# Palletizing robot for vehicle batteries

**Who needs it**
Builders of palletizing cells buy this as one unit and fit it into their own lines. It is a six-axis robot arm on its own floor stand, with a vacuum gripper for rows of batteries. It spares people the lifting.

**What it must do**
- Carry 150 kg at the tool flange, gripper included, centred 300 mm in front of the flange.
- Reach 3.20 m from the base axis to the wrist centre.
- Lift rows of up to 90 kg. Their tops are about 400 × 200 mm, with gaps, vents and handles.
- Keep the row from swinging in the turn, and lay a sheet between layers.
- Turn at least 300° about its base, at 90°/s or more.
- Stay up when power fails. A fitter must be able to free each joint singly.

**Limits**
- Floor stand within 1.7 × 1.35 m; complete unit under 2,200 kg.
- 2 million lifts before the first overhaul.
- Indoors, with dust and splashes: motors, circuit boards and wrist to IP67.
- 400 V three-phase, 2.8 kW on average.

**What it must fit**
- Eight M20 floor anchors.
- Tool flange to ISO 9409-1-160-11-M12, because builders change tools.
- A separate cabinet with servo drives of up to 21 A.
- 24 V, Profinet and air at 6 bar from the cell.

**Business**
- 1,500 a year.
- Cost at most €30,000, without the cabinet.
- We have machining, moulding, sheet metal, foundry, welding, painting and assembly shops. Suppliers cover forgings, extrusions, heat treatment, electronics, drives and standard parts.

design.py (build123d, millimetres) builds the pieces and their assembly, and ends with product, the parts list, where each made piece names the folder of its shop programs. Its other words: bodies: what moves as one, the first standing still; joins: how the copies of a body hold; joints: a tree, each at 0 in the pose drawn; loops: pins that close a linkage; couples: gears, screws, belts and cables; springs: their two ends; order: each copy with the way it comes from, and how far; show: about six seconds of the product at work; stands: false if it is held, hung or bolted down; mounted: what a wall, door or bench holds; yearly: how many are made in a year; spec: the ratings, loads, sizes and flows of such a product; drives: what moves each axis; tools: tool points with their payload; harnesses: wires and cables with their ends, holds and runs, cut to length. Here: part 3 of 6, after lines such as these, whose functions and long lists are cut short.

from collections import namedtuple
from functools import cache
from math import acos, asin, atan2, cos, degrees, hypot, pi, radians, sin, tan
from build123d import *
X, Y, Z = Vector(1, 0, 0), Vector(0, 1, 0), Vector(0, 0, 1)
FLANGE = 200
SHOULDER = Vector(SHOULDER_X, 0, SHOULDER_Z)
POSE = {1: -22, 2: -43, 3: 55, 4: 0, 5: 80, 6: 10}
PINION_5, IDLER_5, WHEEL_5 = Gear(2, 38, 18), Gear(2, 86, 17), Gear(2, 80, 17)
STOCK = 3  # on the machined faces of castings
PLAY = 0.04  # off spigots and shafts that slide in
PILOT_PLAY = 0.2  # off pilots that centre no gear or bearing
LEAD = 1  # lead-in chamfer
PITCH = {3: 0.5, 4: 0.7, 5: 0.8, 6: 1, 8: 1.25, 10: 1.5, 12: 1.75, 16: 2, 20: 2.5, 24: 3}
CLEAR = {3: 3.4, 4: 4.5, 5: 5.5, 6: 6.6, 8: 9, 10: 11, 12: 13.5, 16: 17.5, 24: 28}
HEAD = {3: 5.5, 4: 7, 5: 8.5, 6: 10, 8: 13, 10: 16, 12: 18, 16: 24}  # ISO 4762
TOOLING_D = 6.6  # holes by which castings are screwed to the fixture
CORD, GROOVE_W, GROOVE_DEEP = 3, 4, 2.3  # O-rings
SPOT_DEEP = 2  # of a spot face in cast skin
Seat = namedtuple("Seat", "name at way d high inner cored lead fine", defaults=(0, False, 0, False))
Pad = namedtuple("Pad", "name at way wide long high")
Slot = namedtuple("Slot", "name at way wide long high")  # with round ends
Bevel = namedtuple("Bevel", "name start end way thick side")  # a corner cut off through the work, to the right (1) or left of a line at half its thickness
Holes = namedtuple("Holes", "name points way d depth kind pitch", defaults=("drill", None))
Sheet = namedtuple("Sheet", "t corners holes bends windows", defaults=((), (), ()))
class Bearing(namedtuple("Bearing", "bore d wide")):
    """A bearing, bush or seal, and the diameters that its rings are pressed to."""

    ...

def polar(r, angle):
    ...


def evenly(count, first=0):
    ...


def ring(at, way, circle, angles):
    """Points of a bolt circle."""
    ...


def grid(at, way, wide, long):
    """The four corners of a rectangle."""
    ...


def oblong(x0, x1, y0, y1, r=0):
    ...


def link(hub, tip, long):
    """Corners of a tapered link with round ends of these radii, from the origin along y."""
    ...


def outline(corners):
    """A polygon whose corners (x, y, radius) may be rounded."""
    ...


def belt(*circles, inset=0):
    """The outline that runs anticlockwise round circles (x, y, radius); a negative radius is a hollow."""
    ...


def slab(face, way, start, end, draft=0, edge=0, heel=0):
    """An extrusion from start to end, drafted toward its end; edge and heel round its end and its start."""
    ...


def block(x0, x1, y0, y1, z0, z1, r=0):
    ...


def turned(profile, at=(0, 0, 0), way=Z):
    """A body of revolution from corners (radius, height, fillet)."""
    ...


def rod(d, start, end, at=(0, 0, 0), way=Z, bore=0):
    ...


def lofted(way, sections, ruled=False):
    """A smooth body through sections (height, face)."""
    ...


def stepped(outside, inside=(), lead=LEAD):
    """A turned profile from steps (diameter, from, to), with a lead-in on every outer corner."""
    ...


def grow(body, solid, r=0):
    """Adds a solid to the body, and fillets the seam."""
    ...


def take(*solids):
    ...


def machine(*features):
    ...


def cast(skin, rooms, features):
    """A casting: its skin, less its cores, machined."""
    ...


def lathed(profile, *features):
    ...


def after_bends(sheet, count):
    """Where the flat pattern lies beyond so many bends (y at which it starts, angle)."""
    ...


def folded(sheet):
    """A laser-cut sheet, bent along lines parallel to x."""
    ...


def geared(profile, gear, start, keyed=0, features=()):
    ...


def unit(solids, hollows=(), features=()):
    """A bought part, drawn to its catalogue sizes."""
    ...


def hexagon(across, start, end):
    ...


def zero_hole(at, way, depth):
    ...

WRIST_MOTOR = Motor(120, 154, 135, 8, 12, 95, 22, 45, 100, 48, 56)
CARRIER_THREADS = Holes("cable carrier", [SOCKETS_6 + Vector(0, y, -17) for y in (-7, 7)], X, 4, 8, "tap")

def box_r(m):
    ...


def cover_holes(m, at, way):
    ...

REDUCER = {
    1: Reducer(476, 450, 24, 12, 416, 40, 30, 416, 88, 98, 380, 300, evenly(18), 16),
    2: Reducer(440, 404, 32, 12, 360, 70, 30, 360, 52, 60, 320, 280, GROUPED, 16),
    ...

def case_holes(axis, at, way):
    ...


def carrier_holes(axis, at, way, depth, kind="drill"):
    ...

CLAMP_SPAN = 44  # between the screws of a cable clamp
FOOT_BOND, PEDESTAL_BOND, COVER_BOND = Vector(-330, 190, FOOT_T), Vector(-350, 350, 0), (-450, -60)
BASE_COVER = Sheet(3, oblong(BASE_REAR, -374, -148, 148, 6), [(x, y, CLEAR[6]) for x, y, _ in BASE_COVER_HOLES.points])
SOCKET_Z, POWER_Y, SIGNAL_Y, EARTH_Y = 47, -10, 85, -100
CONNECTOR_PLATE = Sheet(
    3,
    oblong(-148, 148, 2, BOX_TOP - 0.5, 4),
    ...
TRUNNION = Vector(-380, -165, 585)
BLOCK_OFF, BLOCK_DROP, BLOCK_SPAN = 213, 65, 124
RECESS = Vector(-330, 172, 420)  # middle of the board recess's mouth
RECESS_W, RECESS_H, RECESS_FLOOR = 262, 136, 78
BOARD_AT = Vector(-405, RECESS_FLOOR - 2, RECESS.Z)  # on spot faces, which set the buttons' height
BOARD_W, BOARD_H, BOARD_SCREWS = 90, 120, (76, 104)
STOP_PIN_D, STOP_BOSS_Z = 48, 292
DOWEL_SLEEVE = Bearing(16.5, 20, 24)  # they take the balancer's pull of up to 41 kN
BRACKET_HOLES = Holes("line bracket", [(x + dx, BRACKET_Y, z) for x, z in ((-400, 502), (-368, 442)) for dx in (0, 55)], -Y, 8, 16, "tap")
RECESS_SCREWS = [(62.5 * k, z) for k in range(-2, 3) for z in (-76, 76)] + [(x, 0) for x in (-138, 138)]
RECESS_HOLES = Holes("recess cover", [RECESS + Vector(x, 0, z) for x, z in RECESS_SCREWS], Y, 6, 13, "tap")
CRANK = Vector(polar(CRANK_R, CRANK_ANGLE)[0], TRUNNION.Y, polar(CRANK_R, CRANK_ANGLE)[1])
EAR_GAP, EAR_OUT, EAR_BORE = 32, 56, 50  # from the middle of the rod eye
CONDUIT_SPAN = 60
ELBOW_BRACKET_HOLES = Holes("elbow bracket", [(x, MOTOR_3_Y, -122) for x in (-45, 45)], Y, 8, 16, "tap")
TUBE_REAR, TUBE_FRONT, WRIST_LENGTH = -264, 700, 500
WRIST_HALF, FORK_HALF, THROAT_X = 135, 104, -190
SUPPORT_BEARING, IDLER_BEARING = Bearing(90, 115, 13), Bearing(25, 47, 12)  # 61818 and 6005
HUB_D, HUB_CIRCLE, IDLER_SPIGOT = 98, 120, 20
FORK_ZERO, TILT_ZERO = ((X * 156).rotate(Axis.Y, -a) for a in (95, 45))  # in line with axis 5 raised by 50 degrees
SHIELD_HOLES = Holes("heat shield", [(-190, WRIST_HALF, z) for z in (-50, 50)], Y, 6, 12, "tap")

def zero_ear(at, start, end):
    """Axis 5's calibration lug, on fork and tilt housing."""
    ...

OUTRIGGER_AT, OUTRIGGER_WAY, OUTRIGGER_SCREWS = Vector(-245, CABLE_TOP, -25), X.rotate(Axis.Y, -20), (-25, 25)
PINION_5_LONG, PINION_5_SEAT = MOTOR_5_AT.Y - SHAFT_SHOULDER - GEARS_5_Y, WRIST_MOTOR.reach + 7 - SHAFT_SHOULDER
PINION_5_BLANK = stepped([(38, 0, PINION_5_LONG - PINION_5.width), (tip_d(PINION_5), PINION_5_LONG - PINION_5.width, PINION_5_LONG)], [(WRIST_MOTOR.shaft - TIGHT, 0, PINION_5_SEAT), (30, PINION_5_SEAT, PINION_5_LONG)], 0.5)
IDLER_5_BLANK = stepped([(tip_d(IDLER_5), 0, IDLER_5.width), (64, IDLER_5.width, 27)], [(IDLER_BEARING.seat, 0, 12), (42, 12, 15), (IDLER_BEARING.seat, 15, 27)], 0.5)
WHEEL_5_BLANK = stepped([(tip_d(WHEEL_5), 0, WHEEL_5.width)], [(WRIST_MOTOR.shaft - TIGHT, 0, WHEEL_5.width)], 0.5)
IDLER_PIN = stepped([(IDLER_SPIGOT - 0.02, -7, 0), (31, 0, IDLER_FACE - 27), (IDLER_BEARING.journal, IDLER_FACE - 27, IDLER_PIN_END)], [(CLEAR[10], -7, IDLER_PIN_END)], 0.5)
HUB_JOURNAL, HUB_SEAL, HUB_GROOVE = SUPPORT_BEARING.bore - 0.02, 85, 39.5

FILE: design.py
HUB_STEPS = [(HUB_JOURNAL, 33.5, HUB_GROOVE), (HUB_SEAL, HUB_GROOVE, HUB_GROOVE + GROOVE_W), (HUB_JOURNAL, HUB_GROOVE + GROOVE_W, 50)]
SUPPORT_HUB = stepped([(140, -8, 0), (HUB_D - PILOT_PLAY, 0, 33.5), *HUB_STEPS], [(76, -8, 50)], 0.5)
SUPPORT_HUB_HOLES = Holes("flange", ring(Z * -8, -Z, HUB_CIRCLE, evenly(6, 30)), -Z, CLEAR[8], 9)
SHIELD_TIES = (-310, -215)
HEAT_SHIELD = Sheet(
    2,
    oblong(-340, -176, -64, 64, 8),
    [(x, z, CLEAR[6]) for x, _, z in SHIELD_HOLES.points],
    windows=[oblong(x - 5, x + 5, z - 2, z + 2, 1) for x in SHIELD_TIES for z in (-8, 8)],
)
# The carrier stands on motor 6, reaches out through the hub and over its screws. The motor's cables are tied to its head twice.
# From there they lie in a coil under the cable cover, which winds and unwinds with axis 5 like a clock spring
CARRIER_TIES, CARRIER_LINE = (16, 36), 136  # on the flat pattern
CABLE_CARRIER = Sheet(
    2,
    [(-13, -6, 2), (13, -6, 2), (13, 123, 1), (43, 123, 2), (43, 149, 3), (9, 149, 3), (9, 132, 3), (-13, 124, 2)],
    [(p.Y, 0, CLEAR[4]) for p in CARRIER_THREADS.points],
    [(7, 90), (115, -90)],
    [oblong(x - 3, x + 3, CARRIER_LINE + y - 1.5, CARRIER_LINE + y + 1.5, 1) for x in CARRIER_TIES for y in (-8, 8)],
)


def make_pinion_5():
    return geared(PINION_5_BLANK, PINION_5, PINION_5_LONG - PINION_5.width, WRIST_MOTOR.shaft)


def make_idler_5():
    return geared(IDLER_5_BLANK, IDLER_5, 0)


def make_wheel_5():
    return geared(WHEEL_5_BLANK, WHEEL_5, 0, WRIST_MOTOR.shaft)


def make_idler_pin():
    return lathed(IDLER_PIN)


def make_support_hub():
    return lathed(SUPPORT_HUB, SUPPORT_HUB_HOLES)


# ---------------------------------------------------------------- tilt housing and tool disc: axis 6 is x

TILT_R, TILT_BACK, TILT_LEFT, TILT_EAR, DISC_T = 128, -120, 100, 66, 26
TILT_RIGHT = REDUCER[5].face - REDUCER[5].thick - WRIST_HALF
TILT_NOSE = FLANGE - DISC_T - REDUCER[6].face
CASE_6 = case_holes(6, X * TILT_NOSE, X)
CARRIER_5 = carrier_holes(5, Y * TILT_RIGHT, -Y, 14, "tap")
TILT_COVER_HOLES = cover_holes(WRIST_MOTOR, X * TILT_BACK, -X)
TILT_DRIVEN = [
    Seat("rim", Y * (TILT_RIGHT - 3), -Y, 171, 5, 64),
    Seat("carrier 5 register", Y * TILT_RIGHT, -Y, REDUCER[5].core, 3, 64, lead=0.5, fine=True),
    CARRIER_5,
]
TILT_CARRIED = [
    Seat("bearing face", Y * TILT_LEFT, Y, 156, STOCK, 96),
    Seat("support bearing", Y * (TILT_LEFT - SUPPORT_BEARING.wide), Y, SUPPORT_BEARING.seat, SUPPORT_BEARING.wide, 69, lead=0.5, fine=True),
    zero_hole(TILT_ZERO + Y * TILT_EAR, Y, 16),
    zero_hole((TILT_NOSE - 12, 100, 0), Y, 12),  # a square is laid against a pin here and one in the tool disc
]
TILT_FRONT = [
    Seat("reducer 6 face", X * TILT_NOSE, X, 216, STOCK, 140),
    Seat("reducer 6 bore", X * (TILT_NOSE - 53), X, REDUCER[6].back, 53, 112, True, LEAD, fine=True),
    CASE_6,
]
TILT_REAR = [
    Pad("cover face", X * TILT_BACK, -X, 150, 150, STOCK),
    Seat("O-ring groove", X * (TILT_BACK + GROOVE_DEEP), -X, 100 + 2 * GROOVE_W, GROOVE_DEEP, 100),
    TILT_COVER_HOLES,
]
TORQUE_PIN_D, TORQUE_PIN_ANGLE = 10, 60  # it keeps the rotary joint's stator from turning, and passes between the wrist's cheeks
TORQUE_PIN_WAY = Y.rotate(Axis.X, -TORQUE_PIN_ANGLE)
TORQUE_PIN = X * (TILT_NOSE - 12) + TORQUE_PIN_WAY * 100
TILT_JIG = [Holes("torque pin", [TORQUE_PIN], TORQUE_PIN_WAY, 8, 12, "tap")]


@cache
def tilt_skin():
    with BuildPart() as skin:
        drum = [(0, TILT_RIGHT + 2), (34, TILT_RIGHT + 2), (38, TILT_RIGHT - 6), (84, TILT_RIGHT - 6), (90, -77, 4), (TILT_R, -74, 24), (TILT_R, 74, 24)]
        add(turned([*drum, (76, 77, 6), (70, TILT_LEFT + STOCK), (0, TILT_LEFT + STOCK)], way=Y))
        grow(skin, turned([(0, 40), (66, 40), (92, 84, 30), (100, 118, 30), (100, TILT_NOSE + STOCK), (0, TILT_NOSE + STOCK)], way=X))
        add(zero_ear(TILT_ZERO, TILT_EAR - 36, TILT_EAR))
        take(block(-200, TILT_BACK + 8, -100, 100, -100, 100))
        add(slab(outline(oblong(-63, 63, -63, 63, 14)), X, -70, TILT_BACK - STOCK))
    return skin.part


@cache
def tilt_rooms():
    with BuildPart() as room:
        add(turned([(0, -64), (TILT_R - 10, -64, 16), (TILT_R - 10, 64, 16), (0, 64)], way=Y))
        add(block(TILT_BACK + 18, 84, -100, 100, -200, 200), mode=Mode.INTERSECT)
        add(slab(outline(oblong(-63, 63, -63, 63, 24)), X, 0, TILT_NOSE - 51))
        add(rod(REDUCER[6].back - 2 * STOCK, TILT_NOSE - 52, 190, way=X))
        add(rod(2 * box_r(WRIST_MOTOR) - 4, -160, 0, way=X))
        add(rod(SUPPORT_BEARING.d - 8, 0, 140, way=Y))
    return [room.part]


def make_tilt_housing():
    return cast(tilt_skin(), tilt_rooms(), TILT_DRIVEN + TILT_CARRIED + TILT_FRONT + TILT_REAR + TILT_JIG)


# Tool flange to ISO 9409-1-160-11-M12: face on z = 0
FLANGE_D, FLANGE_CIRCLE, FLANGE_PILOT, FLANGE_DOWEL = 200, 160, 100, 12
TOOL_DISC = stepped([(FLANGE_D, -DISC_T - 3, 0)], [(REDUCER[6].core, -DISC_T - 3, -DISC_T), (40, -DISC_T, -18), (FLANGE_PILOT - 6, -18, -8), (FLANGE_PILOT, -8, 0)])
TOOL_DISC_HOLES = [
    carrier_holes(6, Z * -18, Z, DISC_T - 17),
    Holes("tool screws", ring((0, 0, 0), Z, FLANGE_CIRCLE, [a for a in evenly(12) if a != 90]), Z, 12, 18, "tap"),
    Holes("tool dowel", ring((0, 0, 0), Z, FLANGE_CIRCLE, [90]), Z, FLANGE_DOWEL, 14, "ream"),
    zero_hole((0, -FLANGE_D / 2, 4 - DISC_T), -Y, 10),
]


def make_tool_disc():
    return lathed(TOOL_DISC, *TOOL_DISC_HOLES)


# ---------------------------------------------------------------- balancer: trunnions along y at the origin, rod along z

BALANCER_R, BALANCER_WALL, BALANCER_REAR, BALANCER_FRONT = 185, 8, -155, 424
SPRING_SEAT, GUIDE_SEAT, GUIDE_D, GUIDE_CIRCLE = 392, 410, 90, 112
ROD_D, ROD_LONG, EYE_NECK, EYE_R, EYE_HALF = 60, 550, 62, 52, 22
TRUNNION_BEARING, EYE_BEARING = Bearing(50, 72, 30), Bearing(40, 80, 23)  # NA 5910 and 22208
TRUNNION_ROOT = BLOCK_OFF - 23
TRUNNION_STEP_D, TRUNNION_STEP = 56, 1.5  # the shoulder touches the inner ring only
PISTON_T, PISTON_HUB, PISTON_R = 29, 22, 172
Spring = namedtuple("Spring", "wire d coils free step")  # step: how far back its two seats lie; the steps centre it
SPRINGS = {"Outer": Spring(30, 342, 6.25, 740, 16), "Middle": Spring(24, 268, 8.25, 740, 8), "Inner": Spring(19, 210, 11, 740, 0)}
SEAT_STEPS = [(140, -16, 1), (137, -8, 1), (108.5, -8, 1), (105.5, 0, 1)]  # radius, height and blend

PIN_AT = SHOULDER + CRANK.rotate(Axis.Y, POSE[2])
BALANCER_WAY, BALANCER_SPAN = (PIN_AT - TRUNNION).normalized(), (PIN_AT - TRUNNION).length
ROD_REAR = BALANCER_SPAN - EYE_NECK - ROD_LONG
SPRING_REAR = ROD_REAR + 4
SPRING_FITTED = SPRING_SEAT - SPRING_REAR

END_PLATE_HOLES = Holes("end plate", ring(Z * BALANCER_REAR, -Z, 378, evenly(8, 22.5)), -Z, 10, 18, "tap")
GUIDE_SCREWS = Holes("guide sleeve", ring(Z * GUIDE_SEAT, Z, GUIDE_CIRCLE, evenly(6)), Z, 8, 22, "tap")
LIFTING_EYE = Vector(BALANCER_R + 8, 0, 112)
BALANCER_BACK = [Seat("end face", Z * BALANCER_REAR, -Z, 424, STOCK, 330), END_PLATE_HOLES]
BALANCER_NOSE = [
    Seat("guide face", Z * GUIDE_SEAT, Z, 134, STOCK, 70),
    Seat("guide bore", Z * (SPRING_SEAT - 1), Z, GUIDE_D, GUIDE_SEAT - SPRING_SEAT + 1, 44, True, LEAD),
    GUIDE_SCREWS,
]
BALANCER_TRUNNIONS = [
    [
        Seat("trunnion", way * TRUNNION_ROOT, way, 94, TRUNNION_BEARING.wide + 1, TRUNNION_BEARING.bore - PLAY / 2),
        Seat("relief", way * (TRUNNION_ROOT - TRUNNION_STEP), way, 94, TRUNNION_STEP, TRUNNION_STEP_D),
    ]
    for way in (-Y, Y)
]
BALANCER_JIG = [Holes("lifting eye", [LIFTING_EYE - Y * 9], -Y, 14, 20)]


@cache
def balancer_skin():
    r, rear, front = BALANCER_R, BALANCER_REAR - STOCK, BALANCER_FRONT
    profile = [(0, rear), (r + 20, rear), (r + 20, rear + 32, 4), (r, rear + 32, 3), (r, front - 16, 44), (r - 52, front - 16, 8), (r - 62, front, 8)]
    profile += [(74, front, 4), (70, GUIDE_SEAT + STOCK), (0, GUIDE_SEAT + STOCK)]
    bead = [(r - 2, front - 86), (r + 2.5, front - 80, 3), (r + 2.5, front - 68, 3), (r - 2, front - 62)]
    with BuildPart() as skin:
        add(turned(profile))
        add(turned(bead))
        for way in (Y, -Y):
            end, pin = TRUNNION_ROOT + TRUNNION_BEARING.wide, TRUNNION_BEARING.bore / 2 + STOCK
            add(turned([(0, 170), (56, 170), (42, TRUNNION_ROOT + STOCK), (pin, TRUNNION_ROOT + STOCK), (pin, end - 4), (pin - 4, end), (0, end)], way=way))
        x, _, z = LIFTING_EYE
        add(slab(outline([(r - 6, z - 44), (x + 20, z - 22, 10), (x + 20, z + 22, 10), (r - 6, z + 44)]), Y, -7, 7))
    return skin.part


@cache
def balancer_rooms():
    r, bore, seat = BALANCER_R - BALANCER_WALL, GUIDE_D / 2 - STOCK, SPRING_SEAT
    steps = [(x, seat + z, blend) for x, z, blend in SEAT_STEPS]
    return [turned([(0, -260), (r, -260), (r, steps[0][1], 4), *steps, (bore, seat), (bore, 490), (0, 490)])]


def make_balancer_housing():
    machining = BALANCER_BACK + BALANCER_NOSE + sum(BALANCER_TRUNNIONS, []) + BALANCER_JIG
    return cast(balancer_skin(), balancer_rooms(), machining)


# The piston's z = 0 is the rod's end
ROD_SCREWS = Holes("piston screws", ring((0, 0, 0), -Z, 36, evenly(4, 45)), -Z, 10, 24, "tap")
PISTON_TOOLING = [Holes("vents", ring(Z * (4 - PISTON_T), -Z, 140, evenly(2)), -Z, TOOLING_D, PISTON_T + 4)]
PISTON_FRONT = [Seat("rod seat", (0, 0, 0), Z, ROD_D, PISTON_HUB, lead=LEAD)]
PISTON_BACK = [Seat("screw face", Z * (4 + SPOT_DEEP - PISTON_T), -Z, 58, SPOT_DEEP)]
PISTON_JIG = [ROD_SCREWS._replace(way=Z, d=CLEAR[10], depth=PISTON_T, kind="drill")]


@cache
def piston_skin():
    back, steps = 4 - PISTON_T, [(x, 4 + z, blend) for x, z, blend in SEAT_STEPS]
    return turned([(0, back), (PISTON_R, back), (PISTON_R - 1, steps[0][1], 2), *steps, (50, 4, 6), (44, PISTON_HUB, 2), (0, PISTON_HUB)])


def make_piston():
    return cast(piston_skin(), [], PISTON_TOOLING + PISTON_FRONT + PISTON_BACK + PISTON_JIG)


ROD = stepped([(ROD_D - PLAY, 0, ROD_LONG)])
ROD_THREAD = Holes("eye thread", [Z * ROD_LONG], Z, 24, 46, "tap", 2)
BUSH, WIPER = Bearing(ROD_D, 65, 40), Bearing(ROD_D - PLAY, 70, 7)
GUIDE_LONG, GUIDE_FLANGE = 190, 12
GUIDE = stepped(
    [(GUIDE_D - 8, -GUIDE_LONG, -24), (GUIDE_D - PILOT_PLAY, -24, 0), (132, 0, GUIDE_FLANGE)],
    [(BUSH.d, -GUIDE_LONG, BUSH.wide - GUIDE_LONG), (ROD_D + 2, BUSH.wide - GUIDE_LONG, 5 - BUSH.wide), (BUSH.d, 5 - BUSH.wide, 5), (WIPER.d, 5, GUIDE_FLANGE)],
    0.5,
)
GUIDE_FLANGE_HOLES = Holes("flange", ring(Z * GUIDE_FLANGE, Z, GUIDE_CIRCLE, evenly(6)), Z, CLEAR[8], GUIDE_FLANGE + 1)
END_PLATE = Sheet(10, [(*polar(220, a), 120) for a in evenly(8, 22.5)], [(p.X, p.Y, CLEAR[10]) for p in END_PLATE_HOLES.points] + [(0, 0, 80)])
SERVICE_HOLES = Holes("service cap", ring((0, 0, 0), -Z, 104, evenly(4, 45)), -Z, 6, 13, "tap")
PRESS_HOLES = Holes("press", ring((0, 0, 0), -Z, 320, evenly(4)), -Z, 10, 15, "tap")  # for the tool that unloads the springs
SERVICE_CAP = Sheet(3, oblong(-62, 62, -62, 62, 62), [(p.X, p.Y, CLEAR[6]) for p in SERVICE_HOLES.points] + [(0, 0, 4)])
EYE_STUD = 40
EYE_BLANK = [
    (0, -EYE_NECK - EYE_STUD),
    *stepped([(ROD_THREAD.d, -EYE_NECK - EYE_STUD, -EYE_NECK - 5), (20.5, -EYE_NECK - 5, -EYE_NECK), (56, -EYE_NECK, 0)])[:-4],
    (28, -50, 6), (EYE_R, -22, 40), (EYE_R, EYE_R, 50), (0, EYE_R),
]
EYE_SIDES = [Pad("flat", Y * (s * EYE_HALF) - Z * 6, Y * s, 120, 130, EYE_R - EYE_HALF) for s in (-1, 1)]
EYE_BORES = [
    Seat("bearing seat", Y * (EYE_BEARING.wide / 2), -Y, EYE_BEARING.seat, EYE_HALF + EYE_BEARING.wide / 2, lead=LEAD),
    Seat("shoulder bore", Y * (EYE_HALF + 1), -Y, EYE_BEARING.d - 8, EYE_HALF - EYE_BEARING.wide / 2 + 1),
]
# Pin and sleeve clamp the eye bearing's inner ring; z = 0 in its middle
BALANCER_PIN = stepped([(64, -EAR_OUT - 6, -EAR_OUT), (EAR_BORE - PLAY, -EAR_OUT, -EYE_BEARING.wide / 2), (EYE_BEARING.journal, -EYE_BEARING.wide / 2, 32)])
PIN_THREAD = Holes("screw", [Z * 32], Z, 12, 24, "tap")
PIN_SLEEVE = stepped(
    [(EAR_BORE - PLAY, EYE_BEARING.wide / 2, EAR_OUT), (64, EAR_OUT, EAR_OUT + 6)],
    [(EYE_BEARING.bore + 0.1, EYE_BEARING.wide / 2, 36), (CLEAR[12], 36, EAR_OUT + 6)],
)


def make_spring(s):
    # Together they pull 20 to 41 kN. From upright, the corrected shear rises from 315 N/mm2 by 200 to +60 degrees of axis 2,
    # by 260 to -65 and by 345 to +85. The bars are peeled, shot-peened and preset, which gives about 380 for 2 million strokes.
    return unit([rod(s.d, 0, SPRING_FITTED, bore=s.d - 2 * s.wire)])


def make_rod():
    return lathed(ROD, ROD_SCREWS, ROD_THREAD)


def make_guide_sleeve():
    return lathed(GUIDE, GUIDE_FLANGE_HOLES)


def make_end_plate():
    return cast(folded(END_PLATE), [], [SERVICE_HOLES, PRESS_HOLES])


def make_rod_eye():
    return lathed(EYE_BLANK, *EYE_SIDES, *EYE_BORES)


def make_balancer_pin():
    return lathed(BALANCER_PIN, PIN_THREAD)


def make_pin_sleeve():
    return lathed(PIN_SLEEVE)


# Bearing block: bore along y, open toward +y; the foot is BLOCK_DROP below it
BLOCK_HALF, BLOCK_FOOT = 23, 26
BLOCK_WASHER = Bearing(17, 30, 4)  # hardened; it spreads the screw head beyond the dowel sleeve's hole
BLOCK_BORE = [
    Seat("face", Y * (BLOCK_HALF - 1), Y, 120, STOCK + 1),
    Seat("bearing seat", Y * (BLOCK_HALF - 30), Y, TRUNNION_BEARING.seat, 29, lead=LEAD),
    Seat("relief", Y * (BLOCK_HALF - 34), Y, 64, 4),
]
BLOCK_SOLE = [
    Pad("sole", Z * -BLOCK_DROP, -Z, 190, 70, STOCK),
    *(Holes(name, [(s * BLOCK_SPAN / 2, 0, -BLOCK_DROP)], -Z, d, BLOCK_FOOT + 4) for name, s, d in (("screw", -1, CLEAR[16]), ("sleeve", 1, DOWEL_SLEEVE.d))),
]
BLOCK_TOP = [Holes("spot faces", [(s * BLOCK_SPAN / 2, 0, -20) for s in (-1, 1)], Z, BLOCK_WASHER.d + 1, BLOCK_DROP - BLOCK_FOOT - 20, "flat")]


@cache
def block_skin():
    sole, top = -BLOCK_DROP - STOCK, BLOCK_FOOT - BLOCK_DROP + STOCK
    half = [(82, sole), (82, top, 4), (46, top, 4), (46, 48, 45)]
    return slab(outline(half + [(-c[0], *c[1:]) for c in half[::-1]]), Y, BLOCK_HALF + STOCK, -BLOCK_HALF, draft=1.5, edge=3)


def make_bearing_block():
    return cast(block_skin(), [], BLOCK_BORE + BLOCK_SOLE + BLOCK_TOP)


STOP_PIN = stepped([(52, 0, 160), (STOP_PIN_D - PLAY, 160, 173), (STOP_PIN_D - 6, 173, 187), (STOP_PIN_D - PLAY, 187, 207)])


def make_set_screw(m, length):
    return unit([turned(stepped([(m, -length, 0)], lead=m / 10))], [hexagon(m / 2, -0.4 * m, 0)])


def make_stop_pin():
    return lathed(STOP_PIN)


# ---------------------------------------------------------------- brackets

LINE_CLAMP_AT, LINE_PLATE_SCREWS = (-6, 684), [(-484, 696), (-446, 696)]
LINE_BRACKET = Sheet(
    6,
    [(-455, 422, 8), (-275, 422, 8), (-190, 496, 8), (-190, 562, 6), (4, 562, 12), (12, 722, 6), (-24, 722, 6), (-28, 606, 16), (-328, 610, 16)]
    + [(-392, 672, 10), (-396, 714, 8), (-502, 710, 8), (-496, 640, 10), (-472, 552, 10), (-472, 506, 10)],
    [(x, z, CLEAR[8]) for x, _, z in BRACKET_HOLES.points],
    [(520, 15), (550, -15)],
)
LINE_BRACKET_THREADS = [(LINE_CLAMP_AT[0], LINE_CLAMP_AT[1] + s * CLAMP_SPAN / 2) for s in (-1, 1)] + LINE_PLATE_SCREWS
LINE_BRACKET_SPARES = [(-346, 586), (-209, 586)]

# The dish takes the ends of the cell's lines, which plug into the shelf at its front. Rows: z, x from and to, half width
DISH_ROWS = [(0, -112, -10, 15), (8, -138, -4, 27), (26, -166, 0, 38), (54, -186, 3, 45), (92, -194, 6, 48)]
DISH_WALL, DISH_FLOOR, DISH_RIM, DISH_SHELF, SHELF_END, SHELF_HALF = 5, 8, 6, 60, 62, 35
DISH_AT, DISH_SCREWS = (-470, 824), (-50, -26)  # on the line plate's flat pattern; along the dish's floor
LINE_PORTS = [(28 + u, v) for u in (-13, 13) for v in (-13, 13)]
DISH_HOLES = [
    Holes("ports", [(*p, DISH_SHELF) for p in LINE_PORTS], Z, 16, DISH_WALL + 3, "tap", 1),
    Holes("foot", [X * x for x in DISH_SCREWS], -Z, 6, DISH_FLOOR + 3, "tap"),
    Holes("drain", [X * -85], -Z, 6, DISH_FLOOR + 1),
    Holes("tie", [(-146, -48, 74)], -Y, 10, 9),
]
LINE_PLATE = Sheet(
    4,
    [(-510, 682, 6), (-424, 682, 6), (-452, 776, 20), (-452, 801, 2), (-468, 801, 2), (-468, 838, 6), (-532, 838, 6), (-532, 810, 3), (-490, 810, 2), (-490, 776, 20)],
    [(x, z, CLEAR[6]) for x, z in LINE_PLATE_SCREWS] + [(DISH_AT[0] + x, DISH_AT[1], CLEAR[6]) for x in DISH_SCREWS],
    [(786, -90)],
)
WELL_BRACKET = Sheet(6, oblong(-34, 34, -12, 110, 6), [(s * 20, 0, CLEAR[6]) for s in (-1, 1)], [(57, 90)])
WELL_THREADS = [(s * CLAMP_SPAN / 2, 96) for s in (-1, 1)]
# A hanger that ends in a channel, the fieldbus box over that, and a guard behind the box. Their y runs down from axis 3
ELBOW_BOX_AT, ELBOW_BOX_SPAN, ELBOW_GUARD_SCREWS = (-28, 229), 70, [(-104, y) for y in (205, 262)]
ELBOW_BRACKET = Sheet(
    3,
    [(-75, 104, 8), (70, 104, 8), (70, 190, 20), (140, 270, 16), (140, 410, 8), (-80, 410, 8), (-80, 280, 5), (-122, 280, 8), (-122, 185, 16)],
    [(x, -z, CLEAR[8]) for x, _, z in ELBOW_BRACKET_HOLES.points] + [(ELBOW_BOX_AT[0] + s * ELBOW_BOX_SPAN / 2, ELBOW_BOX_AT[1], CLEAR[6]) for s in (-1, 1)],
    [(298, -90), (384, -90)],
    [oblong(-60, 4, 317, 373, 8), oblong(30, 122, 335, 355, 9)],  # for the plugs, and for ties
)
ELBOW_GUARD = Sheet(
    3,
    [(-188, 86, 6), (-188, 200, 10), (-246, 220, 20), (-336, 220, 10), (-336, 190, 14), (-312, 146, 10), (-312, 104, 6), (-278, 86, 6)],
    [(-y, -x, CLEAR[5]) for x, y in ELBOW_GUARD_SCREWS],
    [(126, 90)],
)
# The conduit's bridge stands under the forearm, with a foot beneath each of the last two bands
HOSE_D, STRAPS, STRAP_W, STRAP_T, STEEL_TIE_T = 43, (TUBE_FRONT - 5, 892, 1034), 8, 2.5, 0.75
BRIDGE_ANGLE, BRIDGE_FOOT, BRIDGE_MIDDLE = -39, 16, 156.7  # round axis 4; half a foot's width; the middle of the flat pattern
BRIDGE_SIDE = [(BRIDGE_FOOT, -11, 4), (BRIDGE_FOOT, 26, 10), (39, 106, 10)]
BRIDGE_SIDE += [(x, 2 * BRIDGE_MIDDLE - y, r) for x, y, r in BRIDGE_SIDE[::-1]]
CONDUIT_BRIDGE = Sheet(5, BRIDGE_SIDE + [(-x, y, r) for x, y, r in BRIDGE_SIDE[::-1]], bends=[(7, 80), (115.5, -80), (184.5, -80), (293, 80)])
# The outrigger holds the conduit's mouth beside the wrist, clear of the gripper
OUTRIGGER = Sheet(5, [(-38, -12, 6), (38, -12, 6), (38, 72, 20), (28, 248, 8), (-28, 248, 8), (-38, 72, 20)], [(x, 0, CLEAR[6]) for x in OUTRIGGER_SCREWS], [(32.5, 90)])


def sheet_threads(sheet, points, m, bends=None):
    """Tapped holes in the leg beyond so many bends."""
    leg = Plane(after_bends(sheet, bends))
    return Holes("threads", [leg.from_local_coords((x, y, sheet.t)) for x, y in points], leg.z_dir, m, sheet.t + 3 * PITCH[m], "tap")


LINE_BRACKET_TAPS = [sheet_threads(LINE_BRACKET, LINE_BRACKET_THREADS, 6), sheet_threads(LINE_BRACKET, LINE_BRACKET_SPARES, 6)]
ELBOW_BRACKET_TAPS = [sheet_threads(ELBOW_BRACKET, ELBOW_GUARD_SCREWS, 5, 0)]
WELL_BRACKET_TAPS = [sheet_threads(WELL_BRACKET, WELL_THREADS, 6)]
BRIDGE_TAPS = [sheet_threads(CONDUIT_BRIDGE, [(s * CONDUIT_SPAN / 2, BRIDGE_MIDDLE) for s in (-1, 1)], 6, 2)]
OUTRIGGER_TAPS = [sheet_threads(OUTRIGGER, [(p.X, p.Y) for p in ring(Y * 205, Z, CONDUIT_SPAN, (120, 300))], 6)]
EARTH_TAP = [sheet_threads(CONNECTOR_PLATE, [(EARTH_Y, SOCKET_Z)], 6)]
COVER_BOND_TAP = [sheet_threads(BASE_COVER, [COVER_BOND], 6)]


def make_connector_plate():
    return cast(folded(CONNECTOR_PLATE), [], EARTH_TAP)


def make_line_bracket():
    return cast(folded(LINE_BRACKET), [], LINE_BRACKET_TAPS)


def dish_section(z, rear, front, half, inset=0):
    return z, belt((rear + half, 0, half), (front - half, 0, half), inset=inset)


def dish_shelf(inset=0):
    return outline(oblong(-40, SHELF_END - inset, inset - SHELF_HALF, SHELF_HALF - inset, 18 - inset))


@cache
def line_dish_skin():
    top, rim = dish_section(*DISH_ROWS[-1], -4)
    with BuildPart() as skin:
        add(lofted(Z, [dish_section(*row) for row in DISH_ROWS]))
        add(slab(dish_shelf(), Z, top, DISH_SHELF - DISH_WALL, draft=3, edge=7))
        add([slab(face, Z, top, top - DISH_RIM, draft=3, edge=2) for face in (rim, dish_shelf(-4))])
    return skin.part


@cache
def line_dish_rooms():
    lifts, insets = (DISH_FLOOR, 7, 3, 1, 1), (1, 3, DISH_WALL, DISH_WALL, DISH_WALL)
    with BuildPart() as room:
        add(lofted(Z, [dish_section(z + lift, *rest, inset) for (z, *rest), lift, inset in zip(DISH_ROWS, lifts, insets)]))
        add(slab(dish_shelf(DISH_WALL), Z, DISH_ROWS[-1][0] + 1, DISH_SHELF, draft=3, edge=2))
    return [room.part]


def make_line_dish():
    return cast(line_dish_skin(), line_dish_rooms(), DISH_HOLES)


def make_well_bracket():
    return cast(folded(WELL_BRACKET), [], WELL_BRACKET_TAPS)


# ---------------------------------------------------------------- board recess

BOARD_T, LOW_POST, HIGH_POST = 1.6, 15, 60
BUTTONS = [(-22, 18 * k - 45) for k in range(6)]  # on the brake release board
GUARD_X, GUARD_SCREWS = BOARD_AT.X - RECESS.X + BUTTONS[0][0], [(-17, -36), (-17, 36)]
BATTERY_AT, BATTERY_WINDOW = (40, -34), oblong(-40, 40, -20, 20, 5)  # on the cover
BATTERY_LID = Sheet(4, oblong(-54, 54, -34, 34, 6), [(x, y, CLEAR[4]) for x in (-46, 0, 46) for y in (-27, 27)])
LID_SCREWS = [(BATTERY_AT[0] + x, BATTERY_AT[1] + y) for x, y, _ in BATTERY_LID.holes]
RECESS_COVER = Sheet(
    4,
    oblong(-RECESS_W / 2 - 14, RECESS_W / 2 + 14, -RECESS_H / 2 - 17, RECESS_H / 2 + 17, 14),
    [(p.X - RECESS.X, RECESS.Z - p.Z, CLEAR[6]) for p in RECESS_HOLES.points] + [(BOARD_AT.X - RECESS.X + x, y, 10) for x, y in BUTTONS],
    windows=[[(BATTERY_AT[0] + x, BATTERY_AT[1] + y, r) for x, y, r in BATTERY_WINDOW]],
)
RECESS_GASKET = Sheet(1, RECESS_COVER.corners, RECESS_COVER.holes[: len(RECESS_SCREWS)], windows=[oblong(-RECESS_W / 2, RECESS_W / 2, -RECESS_H / 2, RECESS_H / 2, 10)])
RECESS_TAPS = [sheet_threads(RECESS_COVER, LID_SCREWS + [(GUARD_X + x, y) for x, y in GUARD_SCREWS], 4)]
# Each button lies 6 deep in a well that takes one fingertip
GUARD_T = 10
BUTTON_GUARD = (-26, 14, -59, 59, 0, GUARD_T)
GUARD_HOLES = [
    Holes("wells", [(0, y, GUARD_T) for _, y in BUTTONS], Z, 15, GUARD_T + 1),
    Holes("screws", [(*p, GUARD_T) for p in GUARD_SCREWS], Z, CLEAR[4], GUARD_T + 1),
]
BATTERY_GASKET = BATTERY_LID._replace(t=1, windows=[BATTERY_WINDOW])
BOARD = Sheet(BOARD_T, oblong(-BOARD_W / 2, BOARD_W / 2, -BOARD_H / 2, BOARD_H / 2), [(p.X, p.Y, 4.3) for p in grid((0, 0, 0), Z, *BOARD_SCREWS)])

# Micro-Fit headers J1 onward at each board's +x edge: columns of pins, and y
SOCKETS = {
    "Measurement": {"resolvers 1-3": (11, 28), "resolvers 4-6": (12, -12), "bus": (3, -40)},
    "Brake release": {"brake supply": (2, -30), "brakes 1-3": (3, 34), "brakes 4-6": (4, 14)},
}
SOCKET_X = BOARD_W / 2 - 9


def make_board(name):
    pegs = [(SOCKET_X + 4.32, y + s * (1.5 * n - 3.64), 3) for n, y in SOCKETS[name].values() for s in ((-1, 1) if n > 3 else (0,))]
    return folded(BOARD._replace(holes=BOARD.holes + pegs))


def make_recess_cover():
    return cast(folded(RECESS_COVER), [], RECESS_TAPS)


def make_board_post(high):
    return unit([hexagon(7, 0, high), rod(4, -7, 0)], [rod(4, high - 8, high)])


def make_button_boot():
    return unit([turned([(0, 0), (7, 0), (7, 4, 3), (0, 4)]), rod(11.4, -5, 0), rod(4, -9, 0)])


def make_battery():
    return unit([slab(outline(oblong(-15, 15, -17, 0, 4)), X, -27, 27)])


# ---------------------------------------------------------------- gripper: z = 0 on the tool flange

ADAPTER_T, GRIPPER_PLATE_T, WALL_T = 35, 10, 12
CHEST_X, CHEST_Y, CHEST_BACK, CHEST_TOP, CHEST_BOTTOM = 272, 150, 102, -ADAPTER_T - GRIPPER_PLATE_T, -233
PAD_MID = -70  # rails and suction plate lie so far off axis 6, and the side clamp on its other side
RAIL, RAIL_X, RAIL_Y = 50, 315, 135
RAIL_FRONT, RAIL_REAR = PAD_MID - RAIL_Y, PAD_MID + RAIL_Y
RAIL_TOP = CHEST_BOTTOM - GRIPPER_PLATE_T
RAIL_Z = RAIL_TOP - RAIL / 2
PAD_X, PAD_Y, LID_TOP, LID_T, VALVE_PLATE_T, FOAM_T = 230, 120, -318, 32, 25, 12
PAD_FACE = LID_TOP - LID_T - VALVE_PLATE_T - FOAM_T
# Four regulators for the swing unit, the paddle, the sheet arms and their cups; seven for the six ejectors and the blow-off
REGULATORS = [-238, -214, -190, -154] + [66 + 29 * k for k in range(7)]
REGULATOR_Z, SWITCHES_AT = -84, Vector(-36, -CHEST_Y, -190)
REGULATOR_SCREW, STEM_D, MANIFOLD_SCREWS = 64, 8, (-110, -20)  # a regulator plugs into the manifold, and has its screw so far below
BUMPER, BUMPER_D, BUMPER_TIES = (-203, 175), 84, (-144, -25, 123)
# The side clamp steadies the hanging row in the swing. To pick and to set down, its post folds back and up, clear above
SWING_AT, SWING_R, SWING_HALF, POST_FOLD = Vector(55, 140, -335), 28, 22, 90
POST_W, POST_T, POST_TOP, POST_END, BACK_STOP_T = 40, 20, -33, -367, 10  # from the swing unit's shaft
POST_SCREWS = [(0, -52), (0, -96)]
SLIDE_AT, SLIDE_STROKE, SLIDE_BACK = Vector(POST_W / 2, -BACK_STOP_T - POST_T / 2, -290), 75, 118
SLIDE_T, TABLE_FACE, SLIDE_SCREWS = 18, 30, (96, 140)
# The two sheet arms lie folded behind the suction plate, and swing out to carry a tier sheet by its ends
KNUCKLE_X, KNUCKLE_Y, KNUCKLE_H, ARM_SWING = 300, -95, 68, 90
ARM_T, ARM_LONG, FINGER_LONG, ARM_ANGLE, FINGER_ANGLE = 20, 158, 220, 12, 40  # degrees inward from straight back
ISLAND_AT, SENSOR_AT = Vector(306, 12, CHEST_BOTTOM), Vector(-296, -136, CHEST_BOTTOM)
SENSOR_HEAD_AT = (-244, -62)  # it looks down past the end of the suction plate
WALL_WAY = (10, -140, 30)  # x, z and size of the hole in the front wall
CELL_X, CELL_Y = 34, 39
ZONES = [2 * CELL_X * (k - 2.5) for k in range(6)]  # each has its chamber, ejector, regulator and vacuum switch
SUCTION_HOLES = [(x + s * CELL_X / 2, CELL_Y * j) for x in ZONES for s in (-1, 1) for j in range(-2, 3)]
# A through-bore rotary joint round the adapter takes air, supply and bus across axis 6. Its rotor is screwed to the top plate;
# its stator floats on the rotor, and has an eye for the tilt housing's pin
ROTOR_D, STATOR_D, STATOR_UNDER, STATOR_TOP, STATOR_PLAY = 228, 262, -27, 2, 0.2
ROTOR_SCREWS = Holes("rotary joint", ring(Z * -ADAPTER_T, -Z, 214, evenly(4, 45)), -Z, 5, 12, "tap")
ROTOR_PORTS, STATOR_SOCKET = Vector(-104, 0, -72), Vector(0, 236, STATOR_TOP)
# The conduit arm holds the lines that leave the conduit on axis 5, outside the wrist's left cheek
BRUSH_BOX_X, CONDUIT_END_Y = 28, 290
STATOR_THREADS = Holes("conduit arm", [(BRUSH_BOX_X, y, -12) for y in (216, 260)], X, 6, 12, "tap")
CONDUIT_ARM = Sheet(
    6,
    [(202, STATOR_UNDER, 6), (280, STATOR_UNDER, 12), (306, 60, 60), (306, FLANGE + 36, 8), (274, FLANGE + 36, 8), (202, STATOR_TOP, 20)],
    [(y, z, CLEAR[6]) for _, y, z in STATOR_THREADS.points],
)
CONDUIT_ARM_TAPS = [sheet_threads(CONDUIT_ARM, [(CONDUIT_END_Y, FLANGE + s * CLAMP_SPAN / 2) for s in (-1, 1)], 6)]

ADAPTER = stepped([(FLANGE_D, -ADAPTER_T, 0), (FLANGE_PILOT - PLAY, 0, 6)], [(70, -ADAPTER_T, 6)])
ADAPTER_HOLES = [
    Holes("tool screws", ring((0, 0, 0), Z, FLANGE_CIRCLE, evenly(6)), Z, CLEAR[12], ADAPTER_T + 1),
    Holes("tool dowel", [(0, -FLANGE_CIRCLE / 2, 0)], Z, 6, 9, "ream"),
]
WALL_TOP_SCREWS, END_WALL_SCREWS = (-255, -85, 85, 255), (-100, 50)
WALL_FOOT_SCREWS = [(-255, 255), (-170, 170)]  # front and back
WALL_MIDDLES = (WALL_T / 2 - CHEST_Y, CHEST_BACK - WALL_T / 2)
TOP_PLATE_SCREWS = [(x, y) for y in WALL_MIDDLES for x in WALL_TOP_SCREWS]
TOP_PLATE_SCREWS += [(s * (CHEST_X - WALL_T / 2), y) for s in (-1, 1) for y in END_WALL_SCREWS]
TOP_PLATE = Sheet(
    GRIPPER_PLATE_T,
    oblong(-CHEST_X - 44, CHEST_X + 4, -CHEST_Y - 8, CHEST_BACK + 8, 12),
    [(p.X, p.Y, CLEAR[12]) for p in ADAPTER_HOLES[0].points],
    windows=[oblong(ROTOR_PORTS.X - 34, ROTOR_PORTS.X + 2, -54, 54, 6)],
)
TOP_PLATE_TAPS = [
    Holes("walls", [(*p, GRIPPER_PLATE_T) for p in TOP_PLATE_SCREWS], Z, CLEAR[6], GRIPPER_PLATE_T + 1),
    Holes("rotary joint", [(p.X, p.Y, GRIPPER_PLATE_T) for p in ROTOR_SCREWS.points], Z, CLEAR[5], GRIPPER_PLATE_T + 1),
]
BACK_WALL = Sheet(WALL_T, oblong(-CHEST_X, CHEST_X, CHEST_BOTTOM, CHEST_TOP))
FRONT_WALL = BACK_WALL._replace(holes=[(x, REGULATOR_Z, 12) for x in REGULATORS] + [WALL_WAY])
END_WALL = Sheet(WALL_T, oblong(WALL_T - CHEST_Y, CHEST_BACK - WALL_T, CHEST_BOTTOM, CHEST_TOP), windows=[oblong(-110, 76, -221, -150, 8)])
WALL_TOP_TAPS = Holes("top edge", [(x, CHEST_TOP, WALL_T / 2) for x in WALL_TOP_SCREWS], Y, 6, 17, "tap")
FRONT_WALL_TAPS, BACK_WALL_TAPS = ([WALL_TOP_TAPS, Holes("bottom edge", [(x, CHEST_BOTTOM, WALL_T / 2) for x in pair], -Y, 6, 17, "tap")] for pair in WALL_FOOT_SCREWS)
SWITCH_SCREWS = [(SWITCHES_AT.X + x, SWITCHES_AT.Z) for x in (-116, 116)]
REGULATOR_SCREWS = [(x, REGULATOR_Z - REGULATOR_SCREW) for x in REGULATORS]
FRONT_WALL_TAPS += [sheet_threads(FRONT_WALL, SWITCH_SCREWS, 5), sheet_threads(FRONT_WALL, REGULATOR_SCREWS, 4)]
FRONT_WALL_TAPS += [Holes("manifold", [(x, REGULATOR_Z, 0) for x in MANIFOLD_SCREWS], -Z, 4, 8, "tap")]
END_WALL_TAPS = [Holes("top edge", [(y, CHEST_TOP, WALL_T / 2) for y in END_WALL_SCREWS], Y, 6, 17, "tap")]
DECK_SCREWS = [(x, y) for y, pair in zip(WALL_MIDDLES, WALL_FOOT_SCREWS) for x in pair]
LID_SPACERS = [(p.X, p.Y) for p in grid((0, 0, 0), Z, 2 * PAD_X - 30, 100)]
SPACERS = [(x, PAD_MID + y) for x, y in LID_SPACERS]
KNUCKLE_SCREWS = [(s * RAIL_X, KNUCKLE_Y + y) for s in (-1, 1) for y in (-22, 22)]
RAIL_SCREWS = [(s * RAIL_X, 30) for s in (-1, 1)]
ISLAND_SCREWS = [(ISLAND_AT.X - 22, ISLAND_AT.Y + y) for y in (-70, 70)]
DECK_PLATE = Sheet(
    GRIPPER_PLATE_T,
    oblong(-RAIL_X - RAIL / 2, RAIL_X + RAIL / 2, -CHEST_Y - 8, CHEST_BACK + 8, 8),
    [(*p, CLEAR[10]) for p in SPACERS],
    windows=[oblong(-185, 185, -110, 60, 20)],
)
DECK_TAPS = [
    sheet_threads(DECK_PLATE, [*ISLAND_SCREWS, *RAIL_SCREWS, (SENSOR_AT.X, SENSOR_AT.Y)], 6),
    sheet_threads(DECK_PLATE, [SENSOR_HEAD_AT], 6)._replace(pitch=0.75),
    Holes("walls and knuckles", [(*p, GRIPPER_PLATE_T) for p in DECK_SCREWS + KNUCKLE_SCREWS], Z, CLEAR[6], GRIPPER_PLATE_T + 1),
]
SPACER = stepped([(28, 0, RAIL_TOP - LID_TOP)], [(CLEAR[10], 0, RAIL_TOP - LID_TOP)], 0.5)
# Aluminium slot profile 50 x 50, slot 8
RAIL_CORE = 11  # from the middle to the slots' floors, on which the screw heads bear
SLOT = [(25, -25), (25, -4), (21, -4), (21, -12), (17, -12), (11, -6), (11, 6), (17, 12), (21, 12), (21, 4), (25, 4)]
RAIL_SECTION = [(x * c - y * s, x * s + y * c) for c, s in ((1, 0), (0, 1), (-1, 0), (0, -1)) for x, y in SLOT]
RAIL_VOIDS = [[polar(4.25, a) for a in evenly(24)]] + [[c[:2] for c in oblong(x - 3.5, x + 3.5, y - 3.5, y + 3.5)] for x in (-18.5, 18.5) for y in (-18.5, 18.5)]
SIDE_RAIL_HOLES = [
    Holes("cross rails", [(x, RAIL / 2, 0) for x in (-RAIL_Y, RAIL_Y)], Y, CLEAR[10], RAIL + 1),
    Holes("knuckle", [(y - PAD_MID, 0, RAIL_CORE) for _, y in KNUCKLE_SCREWS[:2]], Z, CLEAR[6], 2 * RAIL_CORE + 1),
    *(Holes("lips", [(RAIL_SCREWS[0][1] - PAD_MID, 0, s * RAIL / 2)], Z * s, HEAD[6] + 1, 5) for s in (-1, 1)),
    Holes("deck", [(RAIL_SCREWS[0][1] - PAD_MID, 0, RAIL_CORE)], Z, CLEAR[6], 2 * RAIL_CORE + 1),
]
SWING_SCREWS = (-14, 14)
CROSS_RAIL_HOLES = [
    Holes("swing unit", [(SWING_AT.X + x, RAIL / 2, 0) for x in SWING_SCREWS], Y, CLEAR[8], RAIL + 1),
    *(Holes("core", [X * (s * (RAIL_X - RAIL / 2))], X * s, 10, 24, "tap") for s in (-1, 1)),
]
SIDE_RAIL_SEATS = [SIDE_RAIL_HOLES[0]._replace(name="counterbores", d=HEAD[10] + 1, depth=RAIL / 2 - RAIL_CORE, kind="flat")]
CROSS_RAIL_SEATS = [Holes("counterbores", [(SWING_AT.X + x, -RAIL / 2, 0) for x in SWING_SCREWS], -Y, HEAD[8] + 1, RAIL / 2 - RAIL_CORE, "flat")]
LID_RIM_SCREWS = [(2 * CELL_X * k, s * (PAD_Y - 16)) for s in (-1, 1) for k in range(-3, 4)]
CHAMBER_DEEP, EJECTOR_BASE = 14, 20
EJECTOR_SCREWS = Holes("ejector bar", [(s * 4 * CELL_X, 0, LID_T) for s in (-1, 1)], Z, 6, 12, "tap")
LID_UNDER = [Pad("vacuum chamber", (x, 0, CHAMBER_DEEP), -Z, 2 * CELL_X - 8, 2 * PAD_Y - 56, CHAMBER_DEEP) for x in ZONES]
LID_JIG = [
    Holes("suction ports", [(x, 0, LID_T) for x in ZONES], Z, 12, LID_T - CHAMBER_DEEP + 1),
    EJECTOR_SCREWS,
    Holes("rim screws", [(*p, LID_T) for p in LID_RIM_SCREWS], Z, CLEAR[6], LID_T + 1),
    Holes("spacers", [(*p, LID_T) for p in LID_SPACERS], Z, 10, 19, "tap"),
]
PAD_BEVEL, PAD_END_ANGLE = 14, 30  # along its rear edge, and at its sawn ends
PAD_SECTION = [(-PAD_Y, 0), (PAD_Y - PAD_BEVEL, 0), (PAD_Y, PAD_BEVEL), (PAD_Y, VALVE_PLATE_T), (-PAD_Y, VALVE_PLATE_T)]
FRONT_STRIP = Sheet(
    2,
    [(-PAD_X, VALVE_PLATE_T, 2), (-PAD_X, 10, 2), (16 - PAD_X, -4, 2), (PAD_X - 16, -4, 2), (PAD_X, 10, 2), (PAD_X, VALVE_PLATE_T, 2)],
    [(s * x, z, CLEAR[4]) for s in (-1, 1) for x, z in ((216, 18), (122, 18), (198, 7))],
)
STRIP_HOLES = Holes("front strip", [(x, -PAD_Y, z) for x, z, _ in FRONT_STRIP.holes], -Y, 4, 8, "tap")
VALVE_PLATE_HOLES = [
    Holes("valves", [(*p, VALVE_PLATE_T) for p in SUCTION_HOLES], Z, 10, 12, "tap", 1),
    Holes("ports", [(*p, VALVE_PLATE_T) for p in SUCTION_HOLES], Z, 7, VALVE_PLATE_T + 0.3, "flat"),
    Holes("rim screws", [(*p, VALVE_PLATE_T) for p in LID_RIM_SCREWS], Z, 6, 16, "tap"),
]
FOAM_CELLS = [oblong(x - 13.5, x + 13.5, y - 16.5, y + 16.5, 8) for x, y in SUCTION_HOLES]  # 500 cm2: 3.8 kN at -75 kPa, four times what 90 kg weigh
FOAM_PAD = Sheet(FOAM_T, oblong(16 - PAD_X, PAD_X - 16, PAD_BEVEL - PAD_Y, PAD_Y - PAD_BEVEL, 34), windows=FOAM_CELLS)

# Side clamp: post and back stop have the swing unit's shaft at their origin, and the paddle the slide's middle
SWING_FOOT = RAIL_REAR + RAIL / 2 - SWING_AT.Y
SWING_THREADS = Holes("foot", [(x, SWING_FOOT, RAIL_Z - SWING_AT.Z) for x in SWING_SCREWS], -Y, 8, 16, "tap")
LEVER_THREADS = Holes("post", [(x, 0, z) for x, z in POST_SCREWS], -Y, 8, 16, "tap")
BACK_STOP = Sheet(BACK_STOP_T, oblong(-130, POST_W / 2, -141, POST_TOP, 6))
BACK_STOP_FACE = [Slot("groove", (x, -87, BACK_STOP_T - 4), Z, 10, 96, 4) for x in (-112, -56)]
BACK_STOP_HOLES = [Holes("post", [(*p, BACK_STOP_T) for p in POST_SCREWS], Z, CLEAR[8], BACK_STOP_T + 1)]
POST_BAR = (-POST_W / 2, POST_W / 2, -BACK_STOP_T - POST_T, -BACK_STOP_T, POST_END, POST_TOP)
POST_HOLES = [
    Holes("lever", [(x, POST_BAR[2], z) for x, z in POST_SCREWS], -Y, CLEAR[8], POST_T + 1),
    Holes("slide", [SLIDE_AT + Z * z for z in SLIDE_SCREWS], X, 6, 14, "tap"),
]
PADDLE_W, PADDLE_T, PADDLE_H, PADDLE_EDGE, PADDLE_CORNER = 70, 32, 156, 5, (16, 24)
PADDLE_BAR = (TABLE_FACE, TABLE_FACE + PADDLE_W, -PADDLE_T / 2, PADDLE_T / 2, -PADDLE_H / 2, PADDLE_H / 2)
TABLE_HOLES = Holes("table", [(TABLE_FACE, 4, z) for z in (-36, 36)], X, 6, 11, "tap")
PADDLE_HOLES = [Holes("screws", [Vector(p) + X * PADDLE_W for p in TABLE_HOLES.points], X, CLEAR[6], PADDLE_W + 1)]
PADDLE_FACE = [
    Pad("rebate", (TABLE_FACE + 3, 8 - PADDLE_T / 2, 0), -Y, 26, PADDLE_H + 24, 8),
    Pad("recess", (TABLE_FACE + PADDLE_W - 19, 12 - PADDLE_T / 2, 0), -Y, 22, 90, 12),
]
PADDLE_BEVELS = [
    Bevel("corner", (PADDLE_BAR[1], 0, s * (PADDLE_H / 2 - PADDLE_CORNER[1])), (PADDLE_BAR[1] - PADDLE_CORNER[0], 0, s * PADDLE_H / 2), -Y, PADDLE_T, s)
    for s in (-1, 1)
]

# Sheet arms: the knuckle's top is on z = 0, and the rail lies toward its +x
KNUCKLE_BAR, KNUCKLE_EDGE, KNUCKLE_FLOOR = (-28, 28, -30, 30, -KNUCKLE_H, 0), 10, 12
VANE_D, VANE_SHAFT, VANE_FACE = 40, 10, KNUCKLE_FLOOR - KNUCKLE_H
VANE_THREADS = Holes("face", [(0, y, VANE_FACE) for y in (-11, 11)], -Z, 4, 8, "tap")
KNUCKLE_ABOVE = [
    Seat("actuator bore", Z * VANE_FACE, Z, VANE_D, -VANE_FACE, lead=LEAD),
    Holes("rail", [(RAIL_X - KNUCKLE_X, y - KNUCKLE_Y, 0) for _, y in KNUCKLE_SCREWS[:2]], Z, 6, 12, "tap"),
]
KNUCKLE_BELOW = [
    Holes("shaft", [Z * -KNUCKLE_H], -Z, VANE_SHAFT + 0.5, KNUCKLE_FLOOR + 1),
    Holes("counterbores", [(x, y, -KNUCKLE_H) for x, y, _ in VANE_THREADS.points], -Z, HEAD[4] + 1, 6, "flat"),
    Holes("actuator", [(x, y, 6 - KNUCKLE_H) for x, y, _ in VANE_THREADS.points], -Z, CLEAR[4], KNUCKLE_FLOOR - 5),
]
KNUCKLE_WINDOWS = [[Pad("window", way * 6 + Z * -37, way, 38, 34, 24)] for way in (-Y, Y)]
ARM_HUB_R, ARM_END_R, FINGER_TIP_R = 31, 20, 16
ARM_UNDER = -KNUCKLE_H - 1 - ARM_T
SHEET_ARM = Sheet(ARM_T, link(ARM_HUB_R, ARM_END_R, ARM_LONG))
SHEET_FINGER = Sheet(ARM_T, link(ARM_END_R, FINGER_TIP_R, FINGER_LONG))
SHEET_ARM_HOLES = [
    Holes("shaft", [Z * ARM_T], Z, VANE_SHAFT, ARM_T + 3, "ream"),
    Holes("set screw", [(0, -ARM_HUB_R, ARM_T / 2)], -Y, 6, ARM_HUB_R - 1, "tap"),
    Holes("finger", [(0, ARM_LONG, ARM_T)], Z, 10, ARM_T + 4, "tap"),
]
SHEET_FINGER_HOLES = [Holes("arm", [Z * ARM_T], Z, CLEAR[10], ARM_T + 1), Holes("cup", [(0, FINGER_LONG, ARM_T)], Z, 12, ARM_T + 4, "tap", 1)]
CUP_D, CUP_H, CUP_TOP = 40, 24, ARM_T + 8  # its lip lies 1 above the foam's face, and meets the sheet as the foam gives
MANIFOLD_PORTS = [Holes("ports", [(x, 0, 0) for x in REGULATORS], -Y, STEM_D, 14), Holes("screws", [(x, 0, 0) for x in MANIFOLD_SCREWS], -Y, CLEAR[4], 25)]


def make_adapter():
    return lathed(ADAPTER, *ADAPTER_HOLES)


def make_plate(sheet, taps=()):
    return cast(folded(sheet), [], taps)


def make_bar(sizes, features, edge=0):
    return cast(block(*sizes, edge), [], features)


def make_rail(half, holes):
    section = Face(outline(RAIL_SECTION).outer_wire(), [outline(v).outer_wire() for v in RAIL_VOIDS[1:]] + [Wire.make_circle(4.25)])
    return cast(slab(section, X, -half, half), [], holes)


def make_vacuum_lid():
    return cast(block(-PAD_X, PAD_X, -PAD_Y, PAD_Y, 0, LID_T), [], LID_UNDER + LID_JIG)


def make_valve_plate():
    foot = PAD_X - VALVE_PLATE_T * tan(radians(PAD_END_ANGLE))
    with BuildPart() as plate:
        add(slab(outline(PAD_SECTION), X, -PAD_X, PAD_X))
        add(slab(outline([(-foot, 0), (foot, 0), (PAD_X, VALVE_PLATE_T), (-PAD_X, VALVE_PLATE_T)]), Y, -PAD_Y, PAD_Y), mode=Mode.INTERSECT)
        machine(*VALVE_PLATE_HOLES, STRIP_HOLES)
    return plate.part


def make_knuckle():
    return make_bar(KNUCKLE_BAR, KNUCKLE_ABOVE + KNUCKLE_BELOW + sum(KNUCKLE_WINDOWS, []), KNUCKLE_EDGE)


def make_paddle():
    return make_bar(PADDLE_BAR, PADDLE_FACE + PADDLE_BEVELS + PADDLE_HOLES, PADDLE_EDGE)


def make_joint_rotor():
    """Its port block reaches down through the top plate."""
    x, _, z = ROTOR_PORTS
    collar = rod(ROTOR_D + 12, STATOR_UNDER + 10, STATOR_TOP - 10)
    body = [rod(ROTOR_D, -ADAPTER_T, -1), collar, block(x - 32, x, -52, 52, z - 14, STATOR_UNDER - 1, 5)]
    return unit(body, [rod(FLANGE_D + 0.4, -ADAPTER_T, 0)], [ROTOR_SCREWS])
